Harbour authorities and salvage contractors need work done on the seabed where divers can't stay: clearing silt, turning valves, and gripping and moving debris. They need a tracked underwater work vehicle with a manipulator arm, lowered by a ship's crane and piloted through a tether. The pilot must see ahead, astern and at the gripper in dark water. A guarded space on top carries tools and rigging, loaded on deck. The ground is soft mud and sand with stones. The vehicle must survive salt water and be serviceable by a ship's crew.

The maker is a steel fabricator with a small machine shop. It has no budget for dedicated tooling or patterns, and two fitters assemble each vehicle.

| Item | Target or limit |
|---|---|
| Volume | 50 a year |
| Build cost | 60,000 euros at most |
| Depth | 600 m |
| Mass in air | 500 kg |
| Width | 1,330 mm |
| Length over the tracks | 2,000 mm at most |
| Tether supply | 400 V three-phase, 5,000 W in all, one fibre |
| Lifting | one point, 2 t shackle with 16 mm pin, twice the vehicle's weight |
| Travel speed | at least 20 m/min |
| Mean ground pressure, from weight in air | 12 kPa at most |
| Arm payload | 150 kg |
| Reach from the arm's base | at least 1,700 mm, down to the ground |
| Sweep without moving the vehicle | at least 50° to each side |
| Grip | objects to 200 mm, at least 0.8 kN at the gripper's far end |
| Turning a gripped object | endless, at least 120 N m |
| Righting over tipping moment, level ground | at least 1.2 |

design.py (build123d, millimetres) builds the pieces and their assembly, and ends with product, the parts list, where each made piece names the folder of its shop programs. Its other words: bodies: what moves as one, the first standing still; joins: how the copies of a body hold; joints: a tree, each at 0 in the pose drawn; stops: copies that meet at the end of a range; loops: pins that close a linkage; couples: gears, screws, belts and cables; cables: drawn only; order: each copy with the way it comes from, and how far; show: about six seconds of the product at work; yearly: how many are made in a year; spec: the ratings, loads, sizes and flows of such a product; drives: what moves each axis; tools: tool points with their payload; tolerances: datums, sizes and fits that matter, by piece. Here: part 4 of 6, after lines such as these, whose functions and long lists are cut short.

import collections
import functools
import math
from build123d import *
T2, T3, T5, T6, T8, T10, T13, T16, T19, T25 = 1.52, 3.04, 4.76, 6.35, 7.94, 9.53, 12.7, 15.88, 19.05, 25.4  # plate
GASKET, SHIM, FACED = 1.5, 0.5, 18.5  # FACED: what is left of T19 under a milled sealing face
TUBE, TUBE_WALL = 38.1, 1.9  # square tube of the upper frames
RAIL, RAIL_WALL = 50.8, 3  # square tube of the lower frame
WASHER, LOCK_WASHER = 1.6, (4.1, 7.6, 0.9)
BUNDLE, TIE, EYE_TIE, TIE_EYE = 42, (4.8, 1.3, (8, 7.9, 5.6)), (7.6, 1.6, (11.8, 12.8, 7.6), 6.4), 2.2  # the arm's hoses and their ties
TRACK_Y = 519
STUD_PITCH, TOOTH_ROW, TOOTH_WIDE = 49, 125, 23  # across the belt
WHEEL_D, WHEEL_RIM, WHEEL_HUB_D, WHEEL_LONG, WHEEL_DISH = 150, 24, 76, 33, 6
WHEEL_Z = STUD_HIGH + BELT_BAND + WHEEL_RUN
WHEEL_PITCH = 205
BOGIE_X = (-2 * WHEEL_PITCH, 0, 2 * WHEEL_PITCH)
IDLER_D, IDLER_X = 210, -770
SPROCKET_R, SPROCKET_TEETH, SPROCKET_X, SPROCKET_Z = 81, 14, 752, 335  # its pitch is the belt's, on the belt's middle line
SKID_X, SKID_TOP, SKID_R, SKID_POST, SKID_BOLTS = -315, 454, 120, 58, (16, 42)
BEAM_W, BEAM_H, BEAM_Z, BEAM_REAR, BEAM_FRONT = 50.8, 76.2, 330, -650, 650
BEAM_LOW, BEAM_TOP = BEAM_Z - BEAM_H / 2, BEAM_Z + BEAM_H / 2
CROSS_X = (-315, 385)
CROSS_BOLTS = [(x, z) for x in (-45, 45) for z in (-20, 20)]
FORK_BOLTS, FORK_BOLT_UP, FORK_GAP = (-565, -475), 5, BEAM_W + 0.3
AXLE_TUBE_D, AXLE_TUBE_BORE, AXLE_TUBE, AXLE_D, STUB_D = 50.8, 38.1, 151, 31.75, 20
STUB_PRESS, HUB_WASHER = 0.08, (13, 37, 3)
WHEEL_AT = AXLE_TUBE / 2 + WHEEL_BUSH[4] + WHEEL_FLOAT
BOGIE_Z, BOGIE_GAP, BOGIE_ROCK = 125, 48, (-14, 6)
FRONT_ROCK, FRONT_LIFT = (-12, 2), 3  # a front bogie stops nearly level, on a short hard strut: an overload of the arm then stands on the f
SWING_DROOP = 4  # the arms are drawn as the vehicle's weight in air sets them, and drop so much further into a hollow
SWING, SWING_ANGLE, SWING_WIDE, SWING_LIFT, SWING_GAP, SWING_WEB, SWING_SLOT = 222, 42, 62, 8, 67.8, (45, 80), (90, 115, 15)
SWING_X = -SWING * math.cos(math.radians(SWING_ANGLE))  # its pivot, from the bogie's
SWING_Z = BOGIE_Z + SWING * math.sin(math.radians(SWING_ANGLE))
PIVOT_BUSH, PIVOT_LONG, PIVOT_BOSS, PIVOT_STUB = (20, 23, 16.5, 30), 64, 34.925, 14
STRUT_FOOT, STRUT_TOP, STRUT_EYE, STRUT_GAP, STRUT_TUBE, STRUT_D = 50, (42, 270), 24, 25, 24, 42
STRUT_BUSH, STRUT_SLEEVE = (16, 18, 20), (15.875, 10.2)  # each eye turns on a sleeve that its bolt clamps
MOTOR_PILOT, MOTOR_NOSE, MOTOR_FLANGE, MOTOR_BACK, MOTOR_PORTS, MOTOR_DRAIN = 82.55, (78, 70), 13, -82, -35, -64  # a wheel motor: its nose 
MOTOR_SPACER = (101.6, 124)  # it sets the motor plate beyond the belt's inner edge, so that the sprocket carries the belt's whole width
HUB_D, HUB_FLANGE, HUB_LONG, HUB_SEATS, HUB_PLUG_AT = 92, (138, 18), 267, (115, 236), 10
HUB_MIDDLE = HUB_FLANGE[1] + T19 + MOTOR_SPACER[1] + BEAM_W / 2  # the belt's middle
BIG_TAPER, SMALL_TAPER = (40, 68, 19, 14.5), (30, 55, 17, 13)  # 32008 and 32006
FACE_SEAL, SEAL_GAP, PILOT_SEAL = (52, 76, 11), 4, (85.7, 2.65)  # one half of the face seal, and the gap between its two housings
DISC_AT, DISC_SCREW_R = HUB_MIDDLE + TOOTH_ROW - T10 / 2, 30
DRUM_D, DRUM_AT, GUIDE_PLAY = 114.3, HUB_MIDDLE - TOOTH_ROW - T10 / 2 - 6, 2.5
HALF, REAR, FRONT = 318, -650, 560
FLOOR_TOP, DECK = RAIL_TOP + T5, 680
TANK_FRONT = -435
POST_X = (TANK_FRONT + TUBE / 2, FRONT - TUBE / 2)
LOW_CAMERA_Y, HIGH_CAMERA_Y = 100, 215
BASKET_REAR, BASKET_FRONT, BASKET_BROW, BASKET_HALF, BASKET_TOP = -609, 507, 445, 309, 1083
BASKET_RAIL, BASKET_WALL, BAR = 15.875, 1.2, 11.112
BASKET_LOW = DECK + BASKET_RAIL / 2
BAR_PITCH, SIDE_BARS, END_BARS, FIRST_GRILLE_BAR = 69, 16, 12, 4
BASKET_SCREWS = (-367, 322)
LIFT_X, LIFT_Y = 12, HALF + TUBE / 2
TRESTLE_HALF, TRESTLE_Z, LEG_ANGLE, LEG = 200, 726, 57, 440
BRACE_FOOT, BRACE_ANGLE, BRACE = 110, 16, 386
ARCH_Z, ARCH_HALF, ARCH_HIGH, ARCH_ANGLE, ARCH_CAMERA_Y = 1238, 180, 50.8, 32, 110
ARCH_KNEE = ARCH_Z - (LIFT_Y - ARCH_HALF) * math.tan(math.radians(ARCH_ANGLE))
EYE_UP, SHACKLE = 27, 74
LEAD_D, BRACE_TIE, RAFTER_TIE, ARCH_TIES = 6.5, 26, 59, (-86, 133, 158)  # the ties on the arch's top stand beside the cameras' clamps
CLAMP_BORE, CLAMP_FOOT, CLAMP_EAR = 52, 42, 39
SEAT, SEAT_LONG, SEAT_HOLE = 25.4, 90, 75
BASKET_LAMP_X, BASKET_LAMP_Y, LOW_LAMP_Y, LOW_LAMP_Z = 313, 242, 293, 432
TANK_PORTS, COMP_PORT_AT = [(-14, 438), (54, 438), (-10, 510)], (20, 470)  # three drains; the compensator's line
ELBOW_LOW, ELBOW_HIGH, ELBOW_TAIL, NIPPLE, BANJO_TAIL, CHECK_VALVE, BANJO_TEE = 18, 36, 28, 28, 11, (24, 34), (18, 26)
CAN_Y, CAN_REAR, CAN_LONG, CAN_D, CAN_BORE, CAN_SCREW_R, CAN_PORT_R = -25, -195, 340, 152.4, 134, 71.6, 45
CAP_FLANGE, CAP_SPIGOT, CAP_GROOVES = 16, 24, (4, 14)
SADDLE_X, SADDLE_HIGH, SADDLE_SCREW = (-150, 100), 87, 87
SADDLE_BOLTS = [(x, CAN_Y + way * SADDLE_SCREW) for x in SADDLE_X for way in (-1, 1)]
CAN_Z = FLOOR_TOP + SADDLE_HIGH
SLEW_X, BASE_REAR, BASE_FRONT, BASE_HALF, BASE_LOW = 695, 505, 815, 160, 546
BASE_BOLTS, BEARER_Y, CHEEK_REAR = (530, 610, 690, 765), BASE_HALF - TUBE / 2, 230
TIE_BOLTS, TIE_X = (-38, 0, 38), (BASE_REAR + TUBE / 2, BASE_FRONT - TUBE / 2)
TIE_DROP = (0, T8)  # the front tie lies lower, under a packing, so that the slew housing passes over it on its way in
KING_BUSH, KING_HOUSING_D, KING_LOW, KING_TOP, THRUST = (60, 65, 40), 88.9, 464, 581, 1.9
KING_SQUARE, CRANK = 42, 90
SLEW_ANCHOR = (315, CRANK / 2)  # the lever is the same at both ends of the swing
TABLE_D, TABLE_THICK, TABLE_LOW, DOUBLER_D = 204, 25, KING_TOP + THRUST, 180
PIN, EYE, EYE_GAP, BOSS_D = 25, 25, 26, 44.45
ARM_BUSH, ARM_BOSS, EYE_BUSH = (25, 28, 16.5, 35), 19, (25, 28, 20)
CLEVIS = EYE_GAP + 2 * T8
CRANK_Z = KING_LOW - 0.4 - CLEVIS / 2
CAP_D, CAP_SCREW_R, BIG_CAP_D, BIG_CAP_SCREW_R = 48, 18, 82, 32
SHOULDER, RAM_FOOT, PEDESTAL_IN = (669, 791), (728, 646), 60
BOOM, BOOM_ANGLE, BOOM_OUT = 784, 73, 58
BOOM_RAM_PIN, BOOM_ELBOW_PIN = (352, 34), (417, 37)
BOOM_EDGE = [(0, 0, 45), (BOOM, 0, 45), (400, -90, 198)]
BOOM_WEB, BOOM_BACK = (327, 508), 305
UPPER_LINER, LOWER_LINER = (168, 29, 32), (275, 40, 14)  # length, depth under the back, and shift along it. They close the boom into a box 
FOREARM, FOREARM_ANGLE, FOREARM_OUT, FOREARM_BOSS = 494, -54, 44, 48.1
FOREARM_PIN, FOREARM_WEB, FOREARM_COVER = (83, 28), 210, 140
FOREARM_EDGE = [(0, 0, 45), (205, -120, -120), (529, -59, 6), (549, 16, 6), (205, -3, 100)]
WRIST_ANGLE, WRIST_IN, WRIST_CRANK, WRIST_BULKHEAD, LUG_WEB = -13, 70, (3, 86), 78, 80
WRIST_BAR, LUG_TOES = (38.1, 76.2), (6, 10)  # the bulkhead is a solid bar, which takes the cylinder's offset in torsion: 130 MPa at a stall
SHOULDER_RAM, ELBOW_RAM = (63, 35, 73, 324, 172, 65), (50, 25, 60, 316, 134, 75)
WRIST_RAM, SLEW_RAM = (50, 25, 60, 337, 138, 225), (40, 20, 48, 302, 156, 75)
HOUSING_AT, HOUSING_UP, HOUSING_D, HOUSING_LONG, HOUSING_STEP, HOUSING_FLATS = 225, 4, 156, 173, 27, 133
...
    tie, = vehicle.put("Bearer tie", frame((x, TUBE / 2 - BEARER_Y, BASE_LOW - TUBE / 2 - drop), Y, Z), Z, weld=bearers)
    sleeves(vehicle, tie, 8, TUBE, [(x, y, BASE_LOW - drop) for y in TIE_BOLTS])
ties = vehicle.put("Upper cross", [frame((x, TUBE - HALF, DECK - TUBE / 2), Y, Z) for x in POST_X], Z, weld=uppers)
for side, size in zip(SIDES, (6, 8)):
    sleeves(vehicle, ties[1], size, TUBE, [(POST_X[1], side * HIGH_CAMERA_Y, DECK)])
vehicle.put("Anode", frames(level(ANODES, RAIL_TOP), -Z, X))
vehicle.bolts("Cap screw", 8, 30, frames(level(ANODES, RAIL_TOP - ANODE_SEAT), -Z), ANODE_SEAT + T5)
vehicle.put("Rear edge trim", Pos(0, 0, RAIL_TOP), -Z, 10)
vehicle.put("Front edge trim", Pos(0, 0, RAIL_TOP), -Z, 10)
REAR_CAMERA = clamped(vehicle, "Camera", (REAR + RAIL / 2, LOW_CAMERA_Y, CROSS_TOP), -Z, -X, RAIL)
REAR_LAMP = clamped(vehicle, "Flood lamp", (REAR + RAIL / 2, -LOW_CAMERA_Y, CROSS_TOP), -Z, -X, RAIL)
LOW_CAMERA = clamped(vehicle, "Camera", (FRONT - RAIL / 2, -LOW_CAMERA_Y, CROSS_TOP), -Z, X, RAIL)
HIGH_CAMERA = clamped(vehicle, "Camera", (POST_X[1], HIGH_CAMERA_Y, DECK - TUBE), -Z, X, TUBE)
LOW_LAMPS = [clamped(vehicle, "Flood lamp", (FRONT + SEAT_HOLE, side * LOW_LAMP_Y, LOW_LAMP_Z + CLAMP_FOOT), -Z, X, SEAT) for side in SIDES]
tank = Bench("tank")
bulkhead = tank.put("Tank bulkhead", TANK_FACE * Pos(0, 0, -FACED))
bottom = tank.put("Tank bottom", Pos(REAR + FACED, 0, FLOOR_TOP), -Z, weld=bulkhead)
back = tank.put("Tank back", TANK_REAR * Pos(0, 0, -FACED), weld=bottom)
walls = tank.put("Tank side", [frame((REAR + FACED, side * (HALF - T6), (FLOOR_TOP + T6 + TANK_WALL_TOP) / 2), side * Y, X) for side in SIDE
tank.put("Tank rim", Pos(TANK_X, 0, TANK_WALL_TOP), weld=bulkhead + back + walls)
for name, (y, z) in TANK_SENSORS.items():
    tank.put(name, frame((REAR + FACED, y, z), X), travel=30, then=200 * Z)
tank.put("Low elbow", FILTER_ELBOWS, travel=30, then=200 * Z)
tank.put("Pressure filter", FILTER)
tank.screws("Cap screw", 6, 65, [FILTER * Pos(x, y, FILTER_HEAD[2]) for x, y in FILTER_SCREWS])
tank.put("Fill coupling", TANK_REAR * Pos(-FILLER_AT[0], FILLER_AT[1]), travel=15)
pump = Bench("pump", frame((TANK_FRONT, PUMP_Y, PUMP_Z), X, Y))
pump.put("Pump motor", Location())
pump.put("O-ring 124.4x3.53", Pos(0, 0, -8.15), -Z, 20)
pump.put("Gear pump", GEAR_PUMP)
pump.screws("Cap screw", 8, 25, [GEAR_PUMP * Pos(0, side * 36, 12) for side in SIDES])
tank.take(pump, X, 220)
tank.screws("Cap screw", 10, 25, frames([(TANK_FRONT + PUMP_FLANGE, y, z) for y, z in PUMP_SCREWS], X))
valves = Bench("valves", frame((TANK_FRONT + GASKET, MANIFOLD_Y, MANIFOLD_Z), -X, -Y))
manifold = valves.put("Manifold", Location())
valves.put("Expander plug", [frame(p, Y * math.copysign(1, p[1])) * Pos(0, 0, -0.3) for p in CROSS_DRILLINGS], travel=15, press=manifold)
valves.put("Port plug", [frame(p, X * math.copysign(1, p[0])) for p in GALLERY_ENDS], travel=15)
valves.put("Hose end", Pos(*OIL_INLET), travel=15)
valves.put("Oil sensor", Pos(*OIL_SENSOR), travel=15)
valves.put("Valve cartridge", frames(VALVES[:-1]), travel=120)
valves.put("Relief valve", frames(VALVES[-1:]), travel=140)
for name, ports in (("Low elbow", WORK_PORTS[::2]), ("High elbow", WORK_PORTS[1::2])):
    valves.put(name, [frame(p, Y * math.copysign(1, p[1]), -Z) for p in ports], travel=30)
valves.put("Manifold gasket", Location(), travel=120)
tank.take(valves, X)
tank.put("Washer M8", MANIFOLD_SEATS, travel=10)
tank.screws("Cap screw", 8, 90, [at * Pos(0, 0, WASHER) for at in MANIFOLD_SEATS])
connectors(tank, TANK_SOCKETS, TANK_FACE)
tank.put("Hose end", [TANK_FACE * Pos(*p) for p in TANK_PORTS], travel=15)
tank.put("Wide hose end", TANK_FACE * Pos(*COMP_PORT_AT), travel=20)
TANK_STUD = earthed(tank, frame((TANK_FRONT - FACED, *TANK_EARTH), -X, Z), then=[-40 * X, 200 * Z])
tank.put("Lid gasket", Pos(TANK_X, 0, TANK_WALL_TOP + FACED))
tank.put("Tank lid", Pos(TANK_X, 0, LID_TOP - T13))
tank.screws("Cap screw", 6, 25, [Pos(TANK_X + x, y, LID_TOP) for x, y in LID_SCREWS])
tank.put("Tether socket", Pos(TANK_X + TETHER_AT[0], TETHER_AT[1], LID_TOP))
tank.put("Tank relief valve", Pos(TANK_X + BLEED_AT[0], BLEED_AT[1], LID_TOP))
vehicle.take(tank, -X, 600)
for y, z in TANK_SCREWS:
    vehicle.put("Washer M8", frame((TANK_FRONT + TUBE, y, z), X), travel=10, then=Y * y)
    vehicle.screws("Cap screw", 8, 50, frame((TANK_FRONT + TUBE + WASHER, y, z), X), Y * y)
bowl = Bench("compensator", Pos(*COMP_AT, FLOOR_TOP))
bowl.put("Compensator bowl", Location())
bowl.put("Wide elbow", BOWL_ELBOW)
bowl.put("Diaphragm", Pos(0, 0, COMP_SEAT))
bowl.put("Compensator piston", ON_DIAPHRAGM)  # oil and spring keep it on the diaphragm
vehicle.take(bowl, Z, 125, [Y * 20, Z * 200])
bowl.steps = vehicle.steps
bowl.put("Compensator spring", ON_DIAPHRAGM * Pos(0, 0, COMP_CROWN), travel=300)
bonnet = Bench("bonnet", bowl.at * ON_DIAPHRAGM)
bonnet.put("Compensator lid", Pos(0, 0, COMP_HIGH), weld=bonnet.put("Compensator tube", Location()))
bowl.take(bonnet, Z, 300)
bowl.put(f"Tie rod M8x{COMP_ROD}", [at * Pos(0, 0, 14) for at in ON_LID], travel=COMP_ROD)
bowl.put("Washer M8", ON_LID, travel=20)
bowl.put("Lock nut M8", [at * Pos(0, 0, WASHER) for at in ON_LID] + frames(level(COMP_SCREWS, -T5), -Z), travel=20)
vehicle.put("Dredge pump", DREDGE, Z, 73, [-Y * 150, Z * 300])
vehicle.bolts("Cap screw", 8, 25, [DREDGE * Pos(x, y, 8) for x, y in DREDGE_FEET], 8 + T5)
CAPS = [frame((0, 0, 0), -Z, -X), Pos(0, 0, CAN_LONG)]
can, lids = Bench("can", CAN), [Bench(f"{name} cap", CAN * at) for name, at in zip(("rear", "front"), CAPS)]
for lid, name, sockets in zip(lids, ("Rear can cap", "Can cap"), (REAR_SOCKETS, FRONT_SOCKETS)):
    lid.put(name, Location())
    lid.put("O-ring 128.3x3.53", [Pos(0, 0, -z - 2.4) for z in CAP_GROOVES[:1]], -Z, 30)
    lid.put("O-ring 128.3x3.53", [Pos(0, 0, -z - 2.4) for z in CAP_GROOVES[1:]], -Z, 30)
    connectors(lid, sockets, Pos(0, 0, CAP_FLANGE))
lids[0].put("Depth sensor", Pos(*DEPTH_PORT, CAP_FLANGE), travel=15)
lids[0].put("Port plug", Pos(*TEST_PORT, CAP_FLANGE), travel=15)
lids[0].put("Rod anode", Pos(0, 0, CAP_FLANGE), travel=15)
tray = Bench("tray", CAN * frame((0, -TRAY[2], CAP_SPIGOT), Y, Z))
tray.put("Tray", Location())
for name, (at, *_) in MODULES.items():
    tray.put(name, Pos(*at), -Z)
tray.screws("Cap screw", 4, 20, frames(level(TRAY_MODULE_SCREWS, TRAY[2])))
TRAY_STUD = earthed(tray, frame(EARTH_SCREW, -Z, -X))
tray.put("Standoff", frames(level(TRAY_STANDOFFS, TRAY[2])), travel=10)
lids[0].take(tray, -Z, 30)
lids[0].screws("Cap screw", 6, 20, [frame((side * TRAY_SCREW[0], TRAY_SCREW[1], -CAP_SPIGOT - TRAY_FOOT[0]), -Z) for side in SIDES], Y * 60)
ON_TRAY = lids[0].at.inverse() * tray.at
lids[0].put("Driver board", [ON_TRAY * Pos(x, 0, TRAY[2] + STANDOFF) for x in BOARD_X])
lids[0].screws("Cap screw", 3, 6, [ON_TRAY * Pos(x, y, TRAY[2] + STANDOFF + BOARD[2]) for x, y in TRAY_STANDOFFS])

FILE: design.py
can.put("Can tube", Location())
can.take(lids[0], -Z, CAN_LONG)
can.take(lids[1], Z, 40)
can.screws("Cap screw", 5, 25, [cap * Pos(x, y, CAP_FLANGE) for cap in CAPS for x, y in CAN_SCREWS])
vehicle.put("Saddle", [frame((x - T19 / 2, CAN_Y, FLOOR_TOP), X, Y) for x in SADDLE_X], Z, 300)
vehicle.take(can, Z, 300)
vehicle.put("Saddle", [frame((x + T19 / 2, CAN_Y, CAN_Z + SADDLE_HIGH), -X, Y) for x in SADDLE_X], Z, 200)
on_washers(vehicle, 8, 200, frames(level(SADDLE_BOLTS, CAN_Z + SADDLE_HIGH)), 2 * SADDLE_HIGH + T5)

# ---------------------------------------------------------------- arm base
SIDE_VIEW = frame((0, 0, 0), -Y, X)  # x forward, y up, z to the vehicle's right
CRANK_PIN = (SLEW_X, CRANK)


def clevis_pin(bench, at, body, clevis):
    pin = bench.put("Clevis pin", at, travel=CLEVIS + 10, body=body, press=clevis)
    bench.put("Circlip", at * Pos(0, 0, CLIP_AT - 1.25), -Plane(at).z_dir, 6, Plane(at).y_dir * -40, body=body, snap=pin)


def cylinder(bench, name, ram, foot, head, on, to, axis=Z, forked=False):
    """A cylinder with the bushes in its eyes. Gives it as a sub-assembly, and its two parts."""
    own = Bench(f"{name} cylinder", bench.at)
    parts = own.telescope(own.name, (f"{name.capitalize()} barrel", f"{name.capitalize()} rod"), foot, head, on, to, axis, ram[3], ram[4])
    own.step(parts)
    middle = Pos(0, 0, -EYE_BUSH[2] / 2)
    own.put("Eye bush", [frame(foot, axis) * at for at in (both(0, 0, EYE_GAP / 2 + 1) if forked else [middle])], travel=25, body=f"{own.name} barrel", press=parts[:1])
    own.put("Eye bush", frame(head, axis) * middle, travel=25, body=f"{own.name} rod", press=parts[1:])
    return own, parts


slew_unit, slew_ram = cylinder(vehicle, "slew", SLEW_RAM, (*SLEW_ANCHOR, CRANK_Z), (*CRANK_PIN, CRANK_Z), "chassis", "pedestal", -Z)
vehicle.take(slew_unit, X, 60, Z * 20)
clevis_pin(vehicle, Pos(*SLEW_ANCHOR, CRANK_Z + CLEVIS / 2), "chassis", anchor)
crank = Bench("crank", Pos(SLEW_X, 0, CRANK_Z) * Rot(0, 0, 90), "pedestal")
hub = crank.put("Crank hub", Pos(0, 0, -EYE_GAP / 2))
upper_plate = crank.put("Crank plate", Pos(0, 0, EYE_GAP / 2), weld=hub)
crank.put("Crank plate", Pos(0, 0, -CLEVIS / 2), -Z, weld=hub)
vehicle.take(crank, X, 200)
clevis_pin(vehicle, Pos(*CRANK_PIN, CRANK_Z + CLEVIS / 2), "pedestal", upper_plate)

base = Bench("arm base", Pos(SLEW_X, 0, 0))
housing = base.put("Slew housing", Pos(0, 0, KING_LOW))
base.put("Base doubler", Pos(0, 0, BASE_LOW + T16), weld=housing + base.put("Base plate", Pos(0, 0, BASE_LOW), weld=housing))
base.put("Kingpin bush", Pos(0, 0, KING_LOW), -Z, press=housing)
base.put("Kingpin bush", Pos(0, 0, KING_TOP - KING_BUSH[2]), press=housing)
vehicle.take(base, Z, 77, X * 320)
vehicle.bolts("Bolt", 12, 70, [Pos(x, side * BEARER_Y, BASE_LOW + T16) for x in BASE_BOLTS for side in SIDES], T16 + TUBE, then=X * 320)
vehicle.put("Tie packing", Pos(TIE_X[1], 0, BASE_LOW - TIE_DROP[1]), X)
for x, drop, length in zip(TIE_X, TIE_DROP, (70, 80)):
    vehicle.bolts("Bolt", 8, length, [Pos(x, y, BASE_LOW + T16) for y in TIE_BOLTS], T16 + drop + TUBE, then=[X * 55, Z * 300], nuts_then=X * math.copysign(100, x - SLEW_X))
vehicle.put("Thrust washer", Pos(SLEW_X, 0, KING_TOP))

pedestal = Bench("pedestal", SIDE_VIEW, "pedestal")
kingpin = pedestal.put("Kingpin", frame((SLEW_X, CRANK_Z + CLEVIS / 2, 0), Y, X))
table = pedestal.put("Turntable", frame((SLEW_X, TABLE_LOW, 0), Y, X), weld=kingpin)
pedestal.put("Pedestal plate", pair(0, 0, PEDESTAL_IN, T13), Y, weld=table)
pedestal.put("Ram lug", pair(0, 0, EYE_GAP / 2, T13), Y, weld=table)
vehicle.take(pedestal, Z, 180)
vehicle.put("Kingpin washer", frame((SLEW_X, 0, CRANK_Z - CLEVIS / 2), -Z), body="pedestal")
vehicle.put("Flange bolt" + LOCKED, frame((SLEW_X, 0, CRANK_Z - CLEVIS / 2 - T6), -Z), body="pedestal")
vehicle.hinge("slew", "chassis", "pedestal", (SLEW_X, 0, TABLE_LOW), Z, range=[-60, 60])
drive("slew", slew_ram, 800, 1600, 15)  # rated at the ends of the swing, peak in its middle

# ---------------------------------------------------------------- boom, forearm and wrist link
ELBOW = polar(BOOM, BOOM_ANGLE, SHOULDER)
WRIST = polar(FOREARM, FOREARM_ANGLE, ELBOW)
boom, forearm, wrist = [Bench(name, SIDE_VIEW * Pos(*at) * Rot(0, 0, angle), name) for name, at, angle in
                        (("boom", SHOULDER, BOOM_ANGLE), ("forearm", ELBOW, FOREARM_ANGLE), ("wrist", WRIST, WRIST_ANGLE))]


def web(bench, name, line, length, plates, depth=0, shift=0):
    """A plate between two cheeks, flush with the middle of one of their straight edges, or so far under it and along it."""
    start, end, angle = line
    along, inward = Vector(polar(1, angle)), Vector(polar(1, angle + 90))
    bench.put(name, frame((Vector(start) + Vector(end)) / 2 - along * (length / 2 + shift) + inward * depth, inward, along), -inward, weld=plates)


def bushed(bench, plates, points, outer):
    for plate_copy, way in zip(plates, (1, -1)):
        for point in points:
            boss = bench.put("Bush boss", frame((*point, way * (outer - ARM_BOSS)), way * Z), weld=[plate_copy])
            bench.put("Arm bush", frame((*point, way * outer), way * Z), press=boss)


cheeks = boom.put("Boom plate", pair(0, 0, BOOM_OUT - T8, T8))
web(boom, "Boom web", [(x, -BOOM_EDGE[0][2]) for x in BOOM_WEB] + [0], BOOM_WEB[1] - BOOM_WEB[0], cheeks)
for point in (BOOM_RAM_PIN, BOOM_ELBOW_PIN):
    for cheek, at, way in zip(cheeks, pair(*point, EYE_GAP / 2, BOOM_OUT - T8 - EYE_GAP / 2), (-Z, Z)):
        boom.put("Boom boss", at, way, EYE_GAP / 2, Y * 200, weld=[cheek])
for name, line, (length, depth, shift) in zip(("Upper liner", "Lower liner"), BACK_LINES, (UPPER_LINER, LOWER_LINER)):
    web(boom, name, line, length, cheeks, depth, shift)
_, crest, angle = BACK_LINES[0]
boom.put("Boom back", frame(polar(-BOOM_BACK, angle, crest), polar(1, angle + 90), polar(1, angle)), Y, weld=cheeks)
bushed(boom, cheeks, [(0, 0)], BOOM_OUT)

cheeks = forearm.put("Forearm plate", pair(0, 0, FOREARM_OUT - T8, T8))
web(forearm, "Forearm web", tangents(FOREARM_EDGE)[1], FOREARM_WEB, cheeks)
web(forearm, "Forearm cover", tangents(FOREARM_EDGE)[4], FOREARM_COVER, cheeks)
bushed(forearm, cheeks, [(0, 0), (FOREARM, 0)], FOREARM_BOSS)

bulkhead = wrist.put("Wrist bulkhead", Pos(BAR_FRONT - WRIST_BAR[0] / 2, HOUSING_UP, -WRIST_IN))
lugs = wrist.put("Wrist lug", pair(0, 0, EYE_GAP / 2, T8), -X, weld=bulkhead)
web(wrist, "Lug web", (*LUG_BROW, math.degrees(math.atan2(LUG_BROW[1][1] - LUG_BROW[0][1], LUG_BROW[1][0] - LUG_BROW[0][0]))), LUG_WEB, lugs)
cheeks = wrist.put("Wrist plate", pair(0, 0, WRIST_IN, T8), Y, 150, weld=bulkhead)
for cheek, at in zip(cheeks, pair(0, 0, BOOM_OUT - T8, WRIST_IN - BOOM_OUT + T8)):
    wrist.put("Wrist boss", at, -X, weld=[cheek])

arm = Bench("arm", SIDE_VIEW)
arm.steps = vehicle.steps


def pinned(name, point, half, body, cap="Pin cap", r=CAP_SCREW_R, count=4):
    """An arm pin, kept by a cap on each side. The load pin's flange is its far cap."""
    turn = Rot(0, 0, {"pedestal": 0, "boom": BOOM_ANGLE, "forearm": FOREARM_ANGLE, "wrist": WRIST_ANGLE}[body])
    caps, flanged = [Pos(*point) * turn * at for at in both(0, 0, half)], name == "Load pin"
    arm.put(name, caps[1] if flanged else Pos(*point), travel=2 * half + 5, body=body)
    arm.put(cap, caps[:1] if flanged else caps, travel=20, body=body)
    arm.screws("Sunk screw", 4, 12, [at * Pos(x, y, T5) for at in caps for x, y in ring_of(r, count, 180 / count)], body=body)


def on(link, point):
    x, _, z = link.point(*point)
    return x, z


RAM_HEAD, ELBOW_FOOT, ELBOW_HEAD, WRIST_HEAD = on(boom, BOOM_RAM_PIN), on(boom, BOOM_ELBOW_PIN), on(forearm, FOREARM_PIN), on(wrist, WRIST_CRANK)
shoulder_unit, shoulder_ram = cylinder(arm, "shoulder", SHOULDER_RAM, RAM_FOOT, RAM_HEAD, "pedestal", "boom", -Z)
elbow_unit, elbow_ram = cylinder(arm, "elbow", ELBOW_RAM, ELBOW_FOOT, ELBOW_HEAD, "boom", "forearm")
wrist_unit, wrist_ram = cylinder(arm, "wrist", WRIST_RAM, ELBOW_HEAD, WRIST_HEAD, "forearm", "wrist", forked=True)
WRIST_PORTS = [tip - Y * NIPPLE for tip in ram_ports(WRIST_RAM, Y)[0]]
for name in ("Port adapter", "Bent hose end"):
    wrist_unit.put(name, [arm.at.inverse() * PLACES["Wrist barrel"][0] * frame(port, Y, -X) for port in WRIST_PORTS], travel=15, body="wrist cylinder barrel")
arm.take(shoulder_unit, Y, 150)
pinned("Load pin", RAM_FOOT, PEDESTAL_IN + T13, "pedestal", "Pedestal cap")
arm.take(boom, Vector(polar(1, BOOM_ANGLE + 20)), 600)
pinned("Pedestal pin", SHOULDER, PEDESTAL_IN + T13, "pedestal", "Pedestal cap")
pinned("Boom pin", RAM_HEAD, BOOM_OUT, "boom")
arm.take(elbow_unit, (Vector(ELBOW_HEAD) - Vector(ELBOW_FOOT)).normalized(), 500)
pinned("Boom pin", ELBOW_FOOT, BOOM_OUT, "boom")
arm.take(forearm, Vector(polar(1, BOOM_ANGLE - 15)), 250)
pinned("Boom pin", ELBOW, BOOM_OUT, "boom")
arm.take(wrist_unit, (Vector(WRIST_HEAD) - Vector(ELBOW_HEAD)).normalized(), 500)
pinned("Forearm pin", ELBOW_HEAD, FOREARM_OUT, "forearm")
arm.take(wrist, Vector(polar(1, WRIST_ANGLE)), 200)
pinned("Wrist pin", WRIST, WRIST_IN + T8, "wrist", "Wrist cap", BIG_CAP_SCREW_R, 6)
clevis_pin(arm, Pos(*WRIST_HEAD, CLEVIS / 2), "wrist", lugs[:1])
# The lift at 200 bar changes with the lever: peak is its most; it falls under rated in the shoulder's last 6 degrees (to 3,250 N m) and the elbow's last 25 (to 1,150)
for name, parent, child, at, limits, ram, rating in (("shoulder", "pedestal", "boom", SHOULDER, [-80, 4], shoulder_ram, (3900, 9200, 10)), ("elbow", "boom", "forearm", ELBOW, [-30, 77], elbow_ram, (2100, 3250, 15)),
                                                     ("wrist", "forearm", "wrist", WRIST, [-85, 20], wrist_ram, (1350, 2400, 20))):
    arm.hinge(name, parent, child, at, Z, range=limits)
    drive(name, ram, *rating)

# ---------------------------------------------------------------- wrist drive
HOUSING = wrist.at * frame((HOUSING_AT, HOUSING_UP, 0), X, -Z)
hand = Bench("hand", HOUSING, "wrist")
spindle = Bench("spindle", HOUSING * Pos(*SPINDLE_AT), "spindle")
claw = Bench("claw", wrist.at * Pos(0, HOUSING_UP - SPINDLE_DOWN) * Rot(ROLL, 0, 0), "spindle")
FROM_CLAW = spindle.at.inverse() * claw.at
nose = spindle.put("Spindle", Location())
spindle.put("Rod bush", Pos(0, 0, WIPER_AT - ROD_BUSH[2]), travel=30, press=nose)
spindle.put("Rod wiper", Pos(0, 0, WIPER_AT), travel=10, press=nose)
fork, (dowels, screws) = Bench("claw fork", spindle.at, "spindle"), flange_holes(90 + ROLL)
flange = fork.put("Claw flange", frame((0, 0, NECK_END), -Z, polar(1, 90 + ROLL)))
cheeks = fork.put("Claw cheek", [FROM_CLAW * at for at in pair(0, 0, CHEEK_GAP / 2, T10)], Z, weld=flange)
fork.put("Cheek tie", FROM_CLAW * Pos(CHEEK_TIE, 0, -CHEEK_GAP / 2), Z, weld=cheeks)
fork.put("Dowel 6x20", frames(level(dowels, FLANGE_BACK + 0.25)), -Z, 25, press=flange)
spindle.take(fork, Z, 30)
spindle.screws("Cap screw", 6, 20, frames(level(screws, FLANGE_BACK), -Z))
cover = Bench("wrist cover", HOUSING * Pos(0, 0, HOUSING_LONG), "wrist")
lid = cover.put("Wrist cover", Location())
cover.put("Wrist seal", frame((*SPINDLE_AT, COVER_TOP - SEAL_LIP[1]), -Z), press=lid)
cover.put("Pinion bush", Pos(*ROLL_MOTOR_AT, -COVER_SPIGOT), -Z, 20, press=lid)
cover.put("O-ring 124.8x2", Pos(0, 0, -5.175), -Z, 20)
cover.step([cover.place("Big cup", frame((*SPINDLE_AT, FRONT_SEAT - HOUSING_LONG), -Z)), cover.place("Big cone", frame((*SPINDLE_AT, FRONT_SEAT - HOUSING_LONG), -Z), "spindle")], -Z)
join("press", cover.steps[-1]["put"][:1], lid)
spindle.take(cover, -Z)
spindle.put("Key", frame((BIG_TAPER[0] / 2 - 5, 0, KEY_AT), X, Z), travel=10)
gear = spindle.put("Wrist gear", Pos(0, 0, GEAR_AT), -Z)
spindle.put("Lock nut KM7" + LOCKED, Pos(0, 0, GEAR_AT - 8), -Z)
spindle.put("Small cone", Pos(0, 0, REAR_SEAT), -Z, press=nose)

casing = hand.put("Wrist housing", Location())
hand.put("Expander plug", frame(CROSS_HOLE, X) * Pos(0, 0, -0.3), travel=15, press=casing)
hand.put("Dowel 5x16", Pos(*COVER_DOWEL, HOUSING_LONG - DOWEL[1] / 2), travel=15, press=casing)
hand.put("Shim ring", Pos(*SPINDLE_AT, REAR_SEAT - SHIM), travel=100)  # chosen to set the bearings' play
hand.put("Small cup", Pos(*SPINDLE_AT, REAR_SEAT), travel=100, press=casing)
hand.put("Pinion bush", Pos(*ROLL_MOTOR_AT, GEAR_ROOM_AT - PINION_BUSH[2]), travel=100, press=casing)
hand.put("Bleed plug", [seat.location for seat in plug_seats(HOUSING_D, GEAR_PLUG_AT)], travel=15)
hand.put("Dowel 6x20", [Pos(x, y + ROLL_MOTOR_UP, ROLL_MOTOR_FACE - ROLL_DOWEL_IN) for x, y in ROLL_DOWELS], travel=100, press=casing)
hand.put("Roll motor seat", Pos(*ROLL_MOTOR_AT, ROLL_MOTOR_FACE), -Z, 120)
hand.put("O-ring 54x2", Pos(*ROLL_MOTOR_AT, ROLL_MOTOR_FACE + T2 / 2), -Z, 120)
roll_motor = [hand.place("Roll motor", Pos(*ROLL_MOTOR_AT, ROLL_MOTOR_FACE)), hand.place("Roll motor shaft", Pos(*ROLL_MOTOR_AT, ROLL_MOTOR_FACE), "pinion")]
hand.step(roll_motor, -Z, 200)
hand.screws("Cap screw", 6, 35, frames(level(ROLL_MOTOR_SCREWS, GEAR_ROOM_AT)))
pinion = hand.put("Pinion", Pos(*ROLL_MOTOR_AT), travel=100, body="pinion")
hand.take(spindle, Z, 100)
hand.screws("Cap screw", 6, 25, frames(level(COVER_SCREWS, HOUSING_LONG + COVER)))

yoke = Bench("yoke", HOUSING * Pos(0, 0, YOKE_AT + T13 / 2), "wrist")
ring = yoke.put("Yoke", Pos(0, 0, -T13 / 2))
STALK_FOOT = Pos(0, YOKE_R, 0) * Rot(CAMERA_TILT, 0, 0)
stalk = yoke.put("Camera stalk", STALK_FOOT * frame((0, 0, 0), Y, Z), weld=ring)
WRIST_CAMERA = STALK_FOOT * Pos(0, STALK + CLAMP_FOOT, 0)
clamp = yoke.put("Wrist camera clamp", WRIST_CAMERA * Pos(0, 0, -T13 / 2), Y, weld=stalk)
imaging(yoke, "Camera", WRIST_CAMERA, Plane(WRIST_CAMERA).z_dir)
join("clamp", clamp, yoke.steps[-1]["put"][:1])
yoke.screws("Cap screw", 5, 20, WRIST_CAMERA * frame((11, CLAMP_EAR + 1, 0), X))
for side in SIDES:
    imaging(yoke, "Wrist lamp", Pos(side * YOKE_LAMP, 0, T13 / 2), Z)
yoke.screws("Set screw", 6, 8, [frame((side * (YOKE_LAMP + 28), 0, 0), side * X) for side in SIDES])
hand.take(yoke, Z, 250)
yoke.steps = hand.steps
yoke.screws("Set screw", 6, 8, [frame((*polar(YOKE_R, angle), 0), Vector(polar(1, angle))) for angle in (-45, -135)])

claw.steps = hand.steps
head = Bench("crosshead", claw.at * Pos(CROSSHEAD_PIN[0], 0), "crosshead")
crosshead = head.put("Crosshead", Pos(0, 0, -T25 / 2))
head.put("Claw bush", [Pos(0, side * CROSSHEAD_PIN[1], -CLAW_BUSH[2] / 2) for side in SIDES], press=crosshead)
claw.take(head, Y, 80)
ram = Bench("claw ram", spindle.at, "crosshead")
ram.put("Claw rod", Location())  # both its threads go in with thread lock
ram.put("Rod seal", Pos(0, 0, ROD_SEAL + 0.05), -Z)
piston = ram.put("Claw piston", Pos(0, 0, CLAW_STROKE), -Z)
ram.put("Piston seal", Pos(0, 0, CLAW_STROKE + PISTON_SEAL + 0.05), -Z)
hand.take(ram, -Z, 280)
hand.put("O-ring 38x2", Pos(*SPINDLE_AT, -CAP_SEAL[2] / 2), -Z)
end_cap = hand.put("Claw cylinder cap", Pos(0, 0, -FACED), -Z)
hand.screws("Cap screw", 8, 35, frames(level(CLAW_CAP_SCREWS, -FACED), -Z))
hand.put("Claw check valve", frame((*SPINDLE_AT, -FACED), -Z, polar(1, 60)))  # holds the grip until the opening line is fed
hand.put("Banjo tee", frame((*CLAW_PORT, 0), -Z, Y))
hand.put("Rod anode", frame(HAND_ANODE, -Z), travel=15)  # on a bare seat: the arm's bushes part the hand from the chassis's anodes

TINES = []
for name, side in (("upper", 1), ("lower", -1)):
    half = Rot(90 - 90 * side, 0, 0)
    jaw, finger = Bench(f"{name} jaw", claw.at * half * Pos(*JAW_PIN), f"{name} jaw"), Bench(f"{name} finger", claw.at * half * Pos(*JAW_PIN), f"{name} jaw")
    tines = finger.put("Finger tine", pair(0, 0, TINE_GAP / 2, T13))
    finger.put("Finger rung", frames(level(RUNGS, -TINE_GAP / 2)), Y, weld=tines)
    TINES.append(tines[::side][0])
    lever = jaw.put("Jaw", Pos(0, 0, -T25 / 2))
    jaw.put("Claw bush", frames(level([(0, 0), HORN], -CLAW_BUSH[2] / 2)), press=lever)
    jaw.take(finger, X)
    jaw.bolts("Cap screw", 8, 65, frames(level(TINE_SCREWS, TINE_GAP / 2 + T13)), TINE_GAP + 2 * T13)
    claw.take(jaw, side * Y)
    slope = math.degrees(math.atan2(LINK_PIN[1] - CROSSHEAD_PIN[1], LINK_PIN[0] - CROSSHEAD_PIN[0]))
    claw.put("Claw link", [half * at for at in pair(*CROSSHEAD_PIN, CHEEK_GAP / 2, T10, slope)], side * Y, body=f"{name} link")
    for point, body in ((JAW_PIN, "spindle"), (CROSSHEAD_PIN, f"{name} link"), (LINK_PIN, f"{name} link")):
        claw.put("Claw pin", Pos(point[0], side * point[1], CLAW_WIDE / 2), body=body)
        claw.put("E-clip", Pos(point[0], side * point[1], CLAW_WIDE / 2 + E_CLIP_AT - (E_CLIP_GROOVE + E_CLIP[2]) / 2) * Rot(0, 0, 90 - 90 * side), side * Y, 15, body=body)
    claw.hinge(f"{name} jaw", "spindle", f"{name} jaw", (JAW_PIN[0], side * JAW_PIN[1]), side * Z)
    claw.hinge(f"{name} link", "crosshead", f"{name} link", (CROSSHEAD_PIN[0], side * CROSSHEAD_PIN[1]), side * Z)
    LOOPS.append({"between": [f"{name} link", f"{name} jaw"], "at": claw.point(LINK_PIN[0], side * LINK_PIN[1]), "axis": claw.way(Z)})
arm.take(hand, Vector(polar(1, WRIST_ANGLE)), 250)
wrist.steps = vehicle.steps
wrist.screws("Cap screw", 6, 20, [at for along, up in SIDE_SCREWS for at in both(HOUSING_AT + along, HOUSING_UP + up, WRIST_IN + T8)])

spindle.hinge("roll", "wrist", "spindle", (0, 0, FRONT_SEAT), Z)
hand.hinge("roll motor", "wrist", "pinion", (*ROLL_MOTOR_AT, GEAR_AT), Z)
COUPLES.append({"follows": "roll motor", "drive": "roll", "ratio": -GEAR_TEETH / PINION_TEETH, "between": pinion + gear})
drive("roll", roll_motor, 170, 195, 210, brake=False)
JOINTS.append({"name": "claw", "type": "slide", "on": "spindle", "moves": "crosshead", "at": claw.point(CROSSHEAD_PIN[0], 0), "axis": claw.way(X), "range": [-CLAW_STROKE, CLAW_SHUT]})
STOPS += [{"joint": "claw", "at": CLAW_SHUT, "between": TINES}, {"joint": "claw", "at": -CLAW_STROKE, "between": piston + end_cap}]
drive("claw", casing + piston, 19000, 20000, 9)

# ---------------------------------------------------------------- basket
basket = Bench("basket")
BAR_X = [BASKET_REAR + k * BAR_PITCH for k in range(SIDE_BARS)]
BAR_Y = [BASKET_HALF * (2 * k / (END_BARS - 1) - 1) for k in range(END_BARS)]
BAR_FOOT, BETWEEN = DECK + BASKET_RAIL, BASKET_RAIL / 2 - BASKET_HALF
sills = basket.put("Basket sill", [frame((BASKET_REAR - BASKET_RAIL / 2, side * BASKET_HALF, BASKET_LOW), X, Z) for side in SIDES])
low_ends = basket.put("Basket end rail", [frame((x, BETWEEN, BASKET_LOW), Y, Z) for x in (BASKET_REAR, BASKET_FRONT)], Z, weld=sills)
basket.put("Cross bar", [frame((x, BETWEEN, BASKET_LOW), Y) for x in BAR_X[1:]], Z, weld=sills)
rims = []
for side, sill in zip(SIDES, sills):
    sleeves(basket, sill, 6, BASKET_RAIL, [(x, side * BASKET_HALF, BAR_FOOT) for x in BASKET_SCREWS])
    bars = basket.put("Upright bar", [Pos(x, side * BASKET_HALF, BAR_FOOT) for x in BAR_X], weld=[sill])
    rims += basket.put("Basket rim", frame((BASKET_REAR - BASKET_RAIL / 2, side * BASKET_HALF, BASKET_TOP), X, Z), Z, weld=bars)
bars = basket.put("Upright bar", [Pos(BASKET_REAR, y, BAR_FOOT) for y in BAR_Y[1:-1]], weld=low_ends[:1])
basket.put("Basket end rail", frame((BASKET_REAR, BETWEEN, BASKET_TOP), Y, Z), Z, weld=bars + rims)
basket.put("Cross bar", [frame((x, BETWEEN, BASKET_TOP), Y) for x in BAR_X[FIRST_GRILLE_BAR:]], Z, weld=rims)
bars = basket.put("Front bar", [Pos(BASKET_FRONT, y, BAR_FOOT) for y in BAR_Y], X)
join("weld", bars[1:-1], low_ends[1:])
for bar, sill in zip((bars[0], bars[-1]), sills):
    join("weld", [bar], [sill])

basket.put("Basket brow", frame((BASKET_BROW, -BASKET_HALF - BASKET_RAIL / 2, BASKET_TOP), Y, (math.cos(BROW_LEAN), 0, math.sin(BROW_LEAN))), X + Z, weld=bars + rims)
SEAT_LOW = BASKET_TOP + BASKET_RAIL / 2
seat, = basket.put("Basket lamp seat", frame((BASKET_LAMP_X, BASKET_LAMP_Y + SEAT_HOLE, SEAT_LOW + SEAT / 2), -Y, Z), Z, weld=rims[1:])
sleeves(basket, seat, 8, SEAT, [(BASKET_LAMP_X, BASKET_LAMP_Y, SEAT_LOW + SEAT)])
BASKET_LAMP = clamped(basket, "Flood lamp", (BASKET_LAMP_X, BASKET_LAMP_Y, SEAT_LOW + SEAT), Z, X, SEAT)
vehicle.take(basket, Z, 600)
vehicle.bolts("Cap screw", 6, 65, [Pos(x, side * BASKET_HALF, BAR_FOOT) for x in BASKET_SCREWS for side in SIDES], BASKET_RAIL + TUBE)

# ---------------------------------------------------------------- lifting frame
lift, SIDE_TIES, TIED = Bench("lifting frame", Pos(LIFT_X, 0, 0)), {}, []
top = lift.put("Arch top", frame((0, -ARCH_HALF, ARCH_Z), Y, Z))
lift.put("Lifting eye", frame((-T16 / 2, 0, ARCH_Z + ARCH_HIGH / 2), X, Y), Z, weld=top)


def slanted(across, angle):
    return across * math.cos(math.radians(angle)) + Z * math.sin(math.radians(angle))


for side in SIDES:
    y, out = side * LIFT_Y, side * Y
    rafter = lift.put("Arch rafter", frame((0, y, ARCH_KNEE), slanted(-out, ARCH_ANGLE), slanted(out, 90 - ARCH_ANGLE)), out, weld=top)
    post = lift.put("Trestle post", frame((0, y, TRESTLE_Z + TUBE / 2), Z, out), out, weld=rafter)
    beam = lift.put("Trestle top", frame((-TRESTLE_HALF, y, TRESTLE_Z), X, Z), out, weld=post)
    braces = lift.put("Trestle brace", [frame((end * BRACE_FOOT, y, TRESTLE_Z + TUBE / 2), slanted(-end * X, 90 - BRACE_ANGLE), slanted(end * X, BRACE_ANGLE)) for end in SIDES], out, weld=post + beam)
    legs = lift.put("Trestle leg", [frame((end * TRESTLE_HALF, y, TRESTLE_Z), slanted(end * X, -LEG_ANGLE), slanted(end * X, 90 - LEG_ANGLE)) for end in SIDES], out, weld=beam)
    for end, leg in zip(SIDES, legs):
        sleeves(lift, leg, 12, TUBE, [(end * x, side * (HALF + TUBE), z) for x, z in LEG_BOLTS], out)
    SIDE_TIES[side] = (PLACES["Trestle brace"][-2] * Pos(0, 0, BRACE_TIE), frame((LIFT_X, y, ARCH_KNEE), slanted(-out, ARCH_ANGLE), -X) * Pos(0, 0, RAFTER_TIE))
    TIED += [("Lead tie", bar, at) for bar, at in zip(braces[:1] + rafter, SIDE_TIES[side])]
TIED += [("Arch lead tie", top[0], frame((LIFT_X, y, ARCH_Z), Y, -X)) for y in ARCH_TIES]
ARCH_CAMERAS = [clamped(lift, "Camera", (0, side * ARCH_CAMERA_Y, ARCH_Z - ARCH_HIGH / 2), -Z, X, ARCH_HIGH) for side in SIDES]
SHACKLE_AT = frame((0, 0, ARCH_Z + ARCH_HIGH / 2 + EYE_UP), X, slanted(-Y, -math.degrees(math.asin((EYE_UP - 6.5) / SHACKLE))))
lift.put("Shackle bow", SHACKLE_AT, Z, body="shackle")
lift.put("Shackle pin", SHACKLE_AT * Pos(0, 0, 21.8), body="shackle")
lift.hinge("shackle", "chassis", "shackle", tuple(SHACKLE_AT.position), -X, slack=True)
vehicle.take(lift, Z, 900)
for side in SIDES:
    for (x, z), length, grip, way_out in zip(LEG_BOLTS, (100, 110), (2 * TUBE, TUBE + RAIL), ([-75 * Z, side * 200 * Y], [-200 * Z])):
        vehicle.bolts("Bolt", 12, length, [frame((LIFT_X + end * x, side * (HALF + TUBE), z), side * Y, X) for end in SIDES], grip, nuts_then=way_out)


# ---------------------------------------------------------------- track units
def axle(bench, tube, point, name, wheel_name):
    """A live axle with its two bushes and two wheels."""
    bench.put("Wheel bush", both(*point, AXLE_TUBE / 2), travel=40, press=tube)
    shaft = bench.put("Axle", Pos(*point), travel=220, body=name)
    wheels = bench.put(wheel_name, both(*point, WHEEL_AT), travel=40, body=name, press=shaft)
    bench.put("Hub washer", both(*point, WHEEL_AT + WHEEL_LONG), travel=10, body=name)
    bench.put("Flange bolt" + LOCKED, both(*point, WHEEL_AT + WHEEL_LONG + HUB_WASHER[2]), travel=30, body=name)
    bench.hinge(name, bench.body, name, point, -Z)
    return wheels


def pivot(bench, point, out, body):
    bench.put("Pivot pin", frame((*point, out * (SWING_GAP / 2 + T6)), out * Z), travel=90, body=body)
    bench.put("Pivot bolt" + LOCKED, frame((*point, -out * (SWING_GAP / 2 + T6)), -out * Z), travel=30, body=body)


TRACK_MOTORS = []
for hand_name, out in (("right", 1), ("left", -1)):
    unit = Bench(f"{hand_name} track unit", SIDE_VIEW * Pos(0, 0, out * TRACK_Y))
    beam = unit.put("Track beam", frame((BEAM_REAR, BEAM_Z, 0), X, -Z))
    unit.put("Beam cap", frame((BEAM_REAR - T13, BEAM_Z, 0), X, -Z), -X, weld=beam)
    post, = unit.put("Skid post", frame((SKID_X, BEAM_TOP, 0), Y, Z), weld=beam)
    sleeves(unit, post, 8, RAIL, [(SKID_X, BEAM_TOP + z, RAIL / 2) for z in SKID_BOLTS])
    sleeves(unit, beam[0], 12, BEAM_W, level([(cross + x, BEAM_Z + z) for cross in CROSS_X for x, z in CROSS_BOLTS] + [(x, BEAM_Z + FORK_BOLT_UP) for x in FORK_BOLTS], BEAM_W / 2))
    DRIVE = frame((SPROCKET_X, SPROCKET_Z, -out * HUB_MIDDLE), out * Z, X)
    spacer = unit.put("Motor spacer", frame((BEAM_FRONT - MOTOR_SPACER[0] / 2, BEAM_Z, -out * BEAM_W / 2), -out * Z, X), weld=beam)
    unit.put("Motor plate", Pos(SPROCKET_X, SPROCKET_Z, -out * (HUB_MIDDLE - HUB_FLANGE[1] - T19 / 2) - T19 / 2), -out * Z, weld=spacer)
    for x in BOGIE_X:
        seat = unit.put("Pivot block", Pos(x + SWING_X, BEAM_LOW - TUBE / 2, -PIVOT_LONG / 2), -Y, weld=beam)
        unit.put("Strut lug", pair(x + STRUT_TOP[0], STRUT_TOP[1], STRUT_GAP / 2, T5), -Y, weld=beam)
        unit.put("Pivot bush", both(x + SWING_X, SWING_Z, PIVOT_LONG / 2), press=seat)
    unit.put("Skid", pair(SKID_X, BEAM_TOP, RAIL / 2, T19), Y)
    unit.put("Washer M8", [at for z in SKID_BOLTS for at in both(SKID_X, BEAM_TOP + z, RAIL / 2 + T19)], travel=10)
    unit.bolts("Bolt", 8, 110, [frame((SKID_X, BEAM_TOP + z, out * (RAIL / 2 + T19 + WASHER)), out * Z) for z in SKID_BOLTS], RAIL + 2 * (T19 + WASHER))

    rollers = []
    for k, x in enumerate(BOGIE_X, 1):
        swing_name, bogie_name, strut_name = (f"{hand_name} {what} {k}" for what in ("swing arm", "bogie", "strut"))
        bogie_plates, struts, rock, lift_angle, stroke = (("Bogie plate", ("Strut body", "Strut rod"), BOGIE_ROCK, SWING_LIFT, STRUT_STROKE) if x < BOGIE_X[-1] else
                                                          ("Front bogie plate", ("Front strut body", "Front strut rod"), FRONT_ROCK, FRONT_LIFT, FRONT_STROKE))
        swing = Bench(swing_name, unit.at * Pos(x + SWING_X, SWING_Z) * Rot(0, 0, -SWING_ANGLE), swing_name)
        outer, inner = pair(0, 0, SWING_GAP / 2, T6)[::out]
        plates = swing.put("Outer swing plate", outer) + swing.put("Inner swing plate", inner, -out * Z)
        swing.put("Swing web", frame((SWING_WEB[0], -SWING_WIDE / 2 + 3, 0), Y, X), -Y, weld=plates)
        bogie = Bench(bogie_name, unit.at * Pos(x, BOGIE_Z), bogie_name)
        plates = bogie.put(bogie_plates, pair(0, 0, BOGIE_GAP / 2, T5))
        boss = bogie.put("Bogie boss", Pos(0, 0, -PIVOT_LONG / 2), weld=plates)
        points = [(way * WHEEL_PITCH / 2, WHEEL_Z - BOGIE_Z) for way in SIDES]
        tubes = bogie.put("Axle tube", frames(points), travel=130, weld=plates)
        bogie.put("Pivot bush", both(0, 0, PIVOT_LONG / 2), press=boss)
        for n, (tube, point) in enumerate(zip(tubes, points), 2 * k - 1):
            rollers.append((f"{hand_name} axle {n}", axle(bogie, [tube], point, f"{hand_name} axle {n}", "Road wheel")))
        unit.take(swing, -Y)
        pivot(unit, (x + SWING_X, SWING_Z), out, swing_name)
        top, foot = (x + STRUT_TOP[0], STRUT_TOP[1]), (x + STRUT_LOW[0], STRUT_LOW[1])
        spring = Bench(strut_name, unit.at)
        strut = spring.telescope(strut_name, struts, top, foot, "chassis", swing_name, Z, STRUT, 0)
        JOINTS[-1]["range"] = [-round(stroke, 1), round(STRUT_DROOP, 1)]
        spring.step(strut)
        spring.put("Strut bush", Pos(*top, -STRUT_BUSH[2] / 2), travel=25, body=f"{strut_name} barrel", press=strut[:1])
        spring.put("Strut bush", both(*foot, SWING_GAP / 2 - STRUT_BUSH[2] - 1), travel=25, body=f"{strut_name} rod", press=strut[1:])
        spring.put("Top strut sleeve", Pos(*top, -STRUT_GAP / 2), travel=30)
        spring.put("Foot strut sleeve", Pos(*foot, -SWING_GAP / 2), body=swing_name)
        unit.take(spring, (Vector(foot) - Vector(top)).normalized(), 200)
        unit.bolts("Bolt", 10, 50, [frame((*top, out * (STRUT_GAP / 2 + T5)), out * Z)], STRUT_GAP + 2 * T5)
        unit.bolts("Bolt", 10, 100, [frame((*foot, out * (SWING_GAP / 2 + T6)), out * Z)], SWING_GAP + 2 * T6, swing_name)
        unit.take(bogie, Vector(polar(1, -SWING_ANGLE)))
        pivot(unit, (x, BOGIE_Z), out, swing_name)
        unit.hinge(swing_name, "chassis", swing_name, (x + SWING_X, SWING_Z), Z, range=[-SWING_DROOP, lift_angle], holds_by=strut)
        unit.hinge(bogie_name, swing_name, bogie_name, (x, BOGIE_Z), Z, range=list(rock), after={swing_name: lift_angle}, holds_by="load")  # it rocks at any lift, where the ground gives it room
        STOPS += [{"joint": swing_name, "at": at, "between": strut} for at in (-SWING_DROOP, lift_angle)] + [{"joint": bogie_name, "at": at, "between": [plates[0], strut[1]]} for at in rock]

    jack = IDLER_X + AXLE_TUBE_D / 2 + HEXAGON[16][1]
    unit.put("Nut M16", frame((BEAM_REAR - T13, BEAM_Z, 0), -X, Y))
    unit.screws("Bolt", 16, 100, frame((jack, BEAM_Z, 0), -X, Y), lock="")
    idler = Bench(f"{hand_name} idler", unit.at * Pos(IDLER_X, BEAM_Z))
    plates = idler.put("Idler fork", pair(0, 0, FORK_GAP / 2, T6))
    tube = idler.put("Axle tube", Location(), travel=130, weld=plates)
    rollers.append((f"{hand_name} idler", axle(idler, tube, (0, 0), f"{hand_name} idler", "Idler wheel")))
    unit.take(idler, -X, 260)
    unit.bolts("Bolt", 12, 80, [frame((x, BEAM_Z + FORK_BOLT_UP, out * (FORK_GAP / 2 + T6)), out * Z) for x in FORK_BOLTS], FORK_GAP + 2 * T6)

    # the sprocket stands so that a gap takes the belt's nearest tooth
    nearest = min((pitch.origin for pitch in belt_pitches()), key=lambda p: (p - Vector(SPROCKET_X + SPROCKET_R, SPROCKET_Z + 15)).length)
    phase, turning = Rot(0, 0, out * math.degrees(math.atan2(nearest.Y - SPROCKET_Z, nearest.X - SPROCKET_X))), f"{hand_name} sprocket"
    hub = Bench(f"{hand_name} hub", unit.at * DRIVE)
    case = hub.put("Drive hub", Location())
    for at in (frame((0, 0, HUB_SEATS[0]), -Z), Pos(0, 0, HUB_SEATS[1])):
        hub.step([hub.place("Big cup", at), hub.place("Big cone", at, turning)], Plane(at).z_dir, 60)
        join("press", hub.steps[-1]["put"][:1], case)
    hub.put("Face seal", frame((0, 0, SEAL_FACE), -Z), Z, 20, press=case)
    hub.put("Bleed plug", [seat.location for seat in plug_seats(HUB_FLANGE[0], HUB_PLUG_AT)], travel=15)
    rotor = Bench(f"{hand_name} drive shaft", hub.at, turning)
    shaft = rotor.put("Drive shaft", phase)
    rotor.put("O-ring 46x2", Pos(0, 0, CUP_SEAL), -Z, 220)
    cup = rotor.put("Seal cup", Pos(0, 0, HUB_LONG + SEAL_GAP), -Z, 220, press=shaft)
    rotor.put("Face seal", Pos(0, 0, SEAL_FACE), -Z, 220, press=cup)
    hub.take(rotor, Z, 200)
    hub.put("Lock nut KM8" + LOCKED, Pos(0, 0, HUB_SEATS[0] - BIG_TAPER[2] - 9), -Z, 100, body=turning)
    unit.take(hub, -out * Z, 320)
    hub.steps = unit.steps
    hub.put("O-ring 82x2", Pos(0, 0, PILOT_SEAL[1] / 2), -Z)
    motor = [hub.place("Track motor", Location()), hub.place("Track motor shaft", phase, turning)]
    hub.step(motor, -Z, 130)
    hub.screws("Cap screw", 8, 50, frames(level(HUB_SCREWS, -MOTOR_FLANGE), -Z))
    sprocket = Bench(turning, hub.at * phase, turning)
    drum = sprocket.put("Sprocket drum", Pos(0, 0, DRUM_AT))
    toothed = sprocket.put("Sprocket ring", Pos(0, 0, HUB_MIDDLE - T10 / 2), -Z, 150, weld=drum)
    sprocket.put("Guide ring", [Pos(0, 0, HUB_MIDDLE) * at for at in both(0, 0, TOOTH_WIDE / 2 + GUIDE_PLAY)], travel=150, weld=drum)
    toothed += sprocket.put("Sprocket ring", Pos(0, 0, HUB_MIDDLE - TOOTH_ROW - T10 / 2), -Z, weld=drum)
    toothed += sprocket.put("Sprocket disc", Pos(0, 0, DISC_AT), weld=drum)
    hub.take(sprocket, Z, 280)
    hub.screws("Cap screw", 8, 20, [phase * Pos(x, y, DISC_AT + T10) for x, y in ring_of(DISC_SCREW_R, 6)], body=turning)
    TRACK_MOTORS.append(hub.at)
    unit.hinge(f"{hand_name} track", "chassis", turning, (SPROCKET_X, SPROCKET_Z), -Z)
    drive(f"{hand_name} track", motor, 215, 225, 290)

    vehicle.take(unit, -out * Y, 300)
    unit.steps = vehicle.steps
    unit.put("Clamp plate", [frame((x, BEAM_Z, out * BEAM_W / 2), out * Z, X) for x in CROSS_X], travel=150)
    unit.screws("Bolt", 12, 70, [frame((cross + x, BEAM_Z + z, out * (BEAM_W / 2 + T6)), out * Z, X) for cross in CROSS_X for x, z in CROSS_BOLTS])
    belt = unit.place("Track", Location())
    vehicle.steps.append({"put": [belt], "in_place": "wound"})  # endless: it goes on from the side with the idler run right in
    COUPLES += [{"follows": name, "drive": f"{hand_name} track", "between": [wheels[0], toothed[k % 3]], "belt": belt} for k, (name, wheels) in enumerate(rollers)]

# ================================================================ hoses and cables
# Rails and what hangs on them:
#   400 V three-phase, 9 A, from the tether socket; the ship's contactor and stop button cut it: all valves then spring to centre, and the track brakes close.
#       Pump motor, 4 kW, 7.5 A: its cable lies in the tank. Converter, 1.1 kW: supply cable from the tank to the can, which also carries the fibre to the multiplexer.
#       The ship's end has an isolating transformer, a 10 A breaker and an insulation monitor. Motor, tank, tray and both caps of the can each have an earth screw of their own.
#   48 V, 20 A, from the converter: four flood lamps of 3.8 A and two wrist lamps of 2.1 A, a fused lead each; output 8 of each board dims a pair.
#       The water cools them: on deck, by the depth sensor, they are held to a tenth.
#       While the pump works at full pressure, by the oil sensor, the flood lamps are held to half.
#   24 V, 10 A, from the converter: the three driver boards, 2.4 A at most each; multiplexer, compass, depth sensor, load pin and the tank's three sensors on their RS-485 bus; six cameras, a lead each to the multiplexer.
#       The dimming and bus cores lie in the leads drawn from the boards to the converter and on to the multiplexer
#   Valve coils, 0.6 A each, through the valve loom (29 cores, and 4 for the tank's sensors): outputs 1 to 6 of board 1 for the right track, left track and dredge pump,
#       of board 2 for slew, shoulder and elbow, of board 3 for wrist, roll and claw; output 7 of board 1 for the relief valve.
#   200 bar, 8.3 l/min, from the gear pump through the filter: a pair of hoses from each valve to its motor or cylinder. A track motor's own shuttle valve opens its brake.
#       Without current the relief valve is open: the pump starts and idles at 5 bar, 70 W. It closes only while an axis moves, and stays open when the oil is over 60 degrees.
#       When the load pin reaches its limit, the arm and the tracks stop, and only the move that brought it there may be run back; lowering is no exception.
#   Tank pressure: a drain from each track motor and from the roll motor, which keeps the hubs and the wrist's gear room full and just above the sea's pressure.
#       Each of these three cases is filled at its lower plug until oil stands in the upper. Then oil is pumped in at the fill coupling, with the tank's relief valve lifted until no air comes,
#       and on until the compensator holds 1.55 l, with all rods in and at 20 degrees; 19 ml more for each degree warmer.
#       The level sensor reads the spring's pressure, and so the piston's place: under 0.4 l, or with water at the probe, the dive is ended.
# Hoses and leads are tied to the frames and links about every 300 mm, but only to each other from the forearm's cover to the hand; not all ties are drawn
# The dredge's suction and delivery hoses are fitted for each job, and the tether's armour is shackled to the lifting eye; all are left out
CABLES = []
HOSE, LEAD, WIRE, EARTH, FIBRE = (10, "#2b2b2e rubber"), (LEAD_D, "#f0c419 plastic"), (3, "grey plastic"), (2.5, "green and yellow plastic"), (2, "orange plastic")
WIDE_HOSE = (20, HOSE[1])  # DN12: with cold oil and the pump's whole flow it loses 0.15 bar
PAIR = [((2, "red plastic"), -1.5), ((2, "black plastic"), 1.5)]
COIL_WIRES = [((1.6, "red plastic"), 0), ((1.6, "black plastic"), 2), ((1.6, "white plastic"), -2)]  # common, and one for each coil


def way_on(bench, *points):
    return [(bench.body, Vector(bench.point(*point))) for point in points]


def end_of(bench, at, tip, lead=34):
    """The last stretch, straight into a fitting."""
    return [(bench.body, (at * Pos(0, 0, tip + math.copysign(out, tip))).position) for out in (lead, 0)]


def laid(route):
    """Along the corner points, each corner rounded as far as its two sides allow."""
    through = []
    sides = [b[1] - a[1] for a, b in zip(route, route[1:])]
    turns = [0, *[math.tan(math.radians(a.get_angle(b)) / 2) + 0.01 for a, b in zip(sides, sides[1:])], 0]
    radii = [min(150, *[sides[n].length / (turns[n] + turns[n + 1]) for n in (k - 1, k) if 0 <= n < len(sides)]) for k in range(len(route))]
    for k, side in enumerate(sides):
        start, end = radii[k] * turns[k], side.length - radii[k + 1] * turns[k + 1]
        if end - start > 8:
            stops = [(k, start), (k + 1, end)]
        else:
            stops = [(k, 0)] if k == 0 else [(k + 1, side.length)] if k == len(sides) - 1 else [(k, (start + end) / 2)]
        through += [[route[n][0], listed(route[k][1] + side.normalized() * far), listed(side.normalized())] for n, far in stops]
    return through


def cable(kind, *stretches):
    CABLES.append({"d": kind[0], "finish": kind[1], "through": laid([stop for stretch in stretches for stop in stretch])})


def over_wrist(kind):
    """Where the hoses or leads of a kind that bow over the wrist leave their straight."""
    ends = [next((stop for stop in each["through"] if stop[0] == "wrist"), None) for each in CABLES if each["d"] == kind[0]]
    return [(Vector(point), Vector(way)) for _, point, way in filter(None, ends)]


def lane(stretch, r, angle):
    """One strand of a round bundle."""
    side, strand = Y, []
    for k, (body, point) in enumerate(stretch):
        along = (stretch[min(k + 1, len(stretch) - 1)][1] - stretch[max(k - 1, 0)][1]).normalized()
        side = (side - along * side.dot(along)).normalized()
        strand.append((body, point + side.rotate(Axis((0, 0, 0), along), angle) * r))
    return strand


def port_of(name, ram, ports, k, lead=36):
    tips, way = ram_ports(ram, ports)
    return [(f"{name.lower()} cylinder barrel", (PLACES[f"{name} barrel"][0] * Pos(tips[k] + way * out)).position) for out in (lead, 0)]


def valve_port(number, k):
    """The tail of a valve's elbow A or B."""
    x, y, z = WORK_PORTS[2 * number + k]
    return way_on(valves, (x, y + math.copysign((ELBOW_LOW, ELBOW_HIGH)[k], y), z - ELBOW_TAIL))


def socket(number, lead=30):
    return end_of(vehicle, *SOCKETS[number], lead)[::-1]


def roll_port(k):
    return end_of(wrist, PLACES["Roll motor"][0] * Pos(ROLL_PORTS[k]), -NIPPLE)[1:]


def tank_port(k, lead):
    return end_of(vehicle, frame((TANK_FRONT, *TANK_PORTS[k]), X), NIPPLE, lead)[::-1]


def under_floor(y, down=0):
    """From the rear window forward, under the floor's beam and over the front cross tube."""
    return way_on(vehicle, (-200, y, 345 - down), (266, y, 345 - down), (345, y, 385 - down))


def track_port(side, y):
    return end_of(vehicle, TRACK_MOTORS[side] * frame((-62, y, MOTOR_PORTS), -X), NIPPLE)[1:]


def over_elbow(side):
    """Round the elbow's pin, and under the forearm's cover."""
    return way_on(boom, (BOOM + 18, 40, side)) + way_on(forearm, (-42, 27, side), (90, 59, side), (170, 79, side))


turret, wrist_barrel = Bench("turret", body="pedestal"), Bench("wrist barrel", body="wrist cylinder barrel")
HANGER = Vector(POST_X[1], -HIGH_CAMERA_Y - BUNDLE / 2 - EYE_TIE[2][2] - EYE_TIE[3], DECK - TUBE - (BUNDLE + EYE_TIE[1] + EYE_TIE[2][0]) / 2)
SLACK = way_on(vehicle, (110, -72, 640), (450, HANGER.Y, HANGER.Z), (596, HANGER.Y, HANGER.Z), (596, -246, 515), (735, -212, 520), (745, -200, 660), (670, -170, 712)) + way_on(turret, (590, -100, 700), (560, -5, 722))
MOTOR_Y, DRAIN_Y, BESIDE_RAIL = TRACK_Y - HUB_MIDDLE + MOTOR_PORTS, TRACK_Y - HUB_MIDDLE + MOTOR_DRAIN, HALF + 19


def up_boom(side, k=0):
    """Through the upper duct, in two layers."""
    return way_on(boom, (380, 78 + 11 * k, side), (480, 74.5 + 11 * k, side), (735, 31.6 + 11 * k, side))
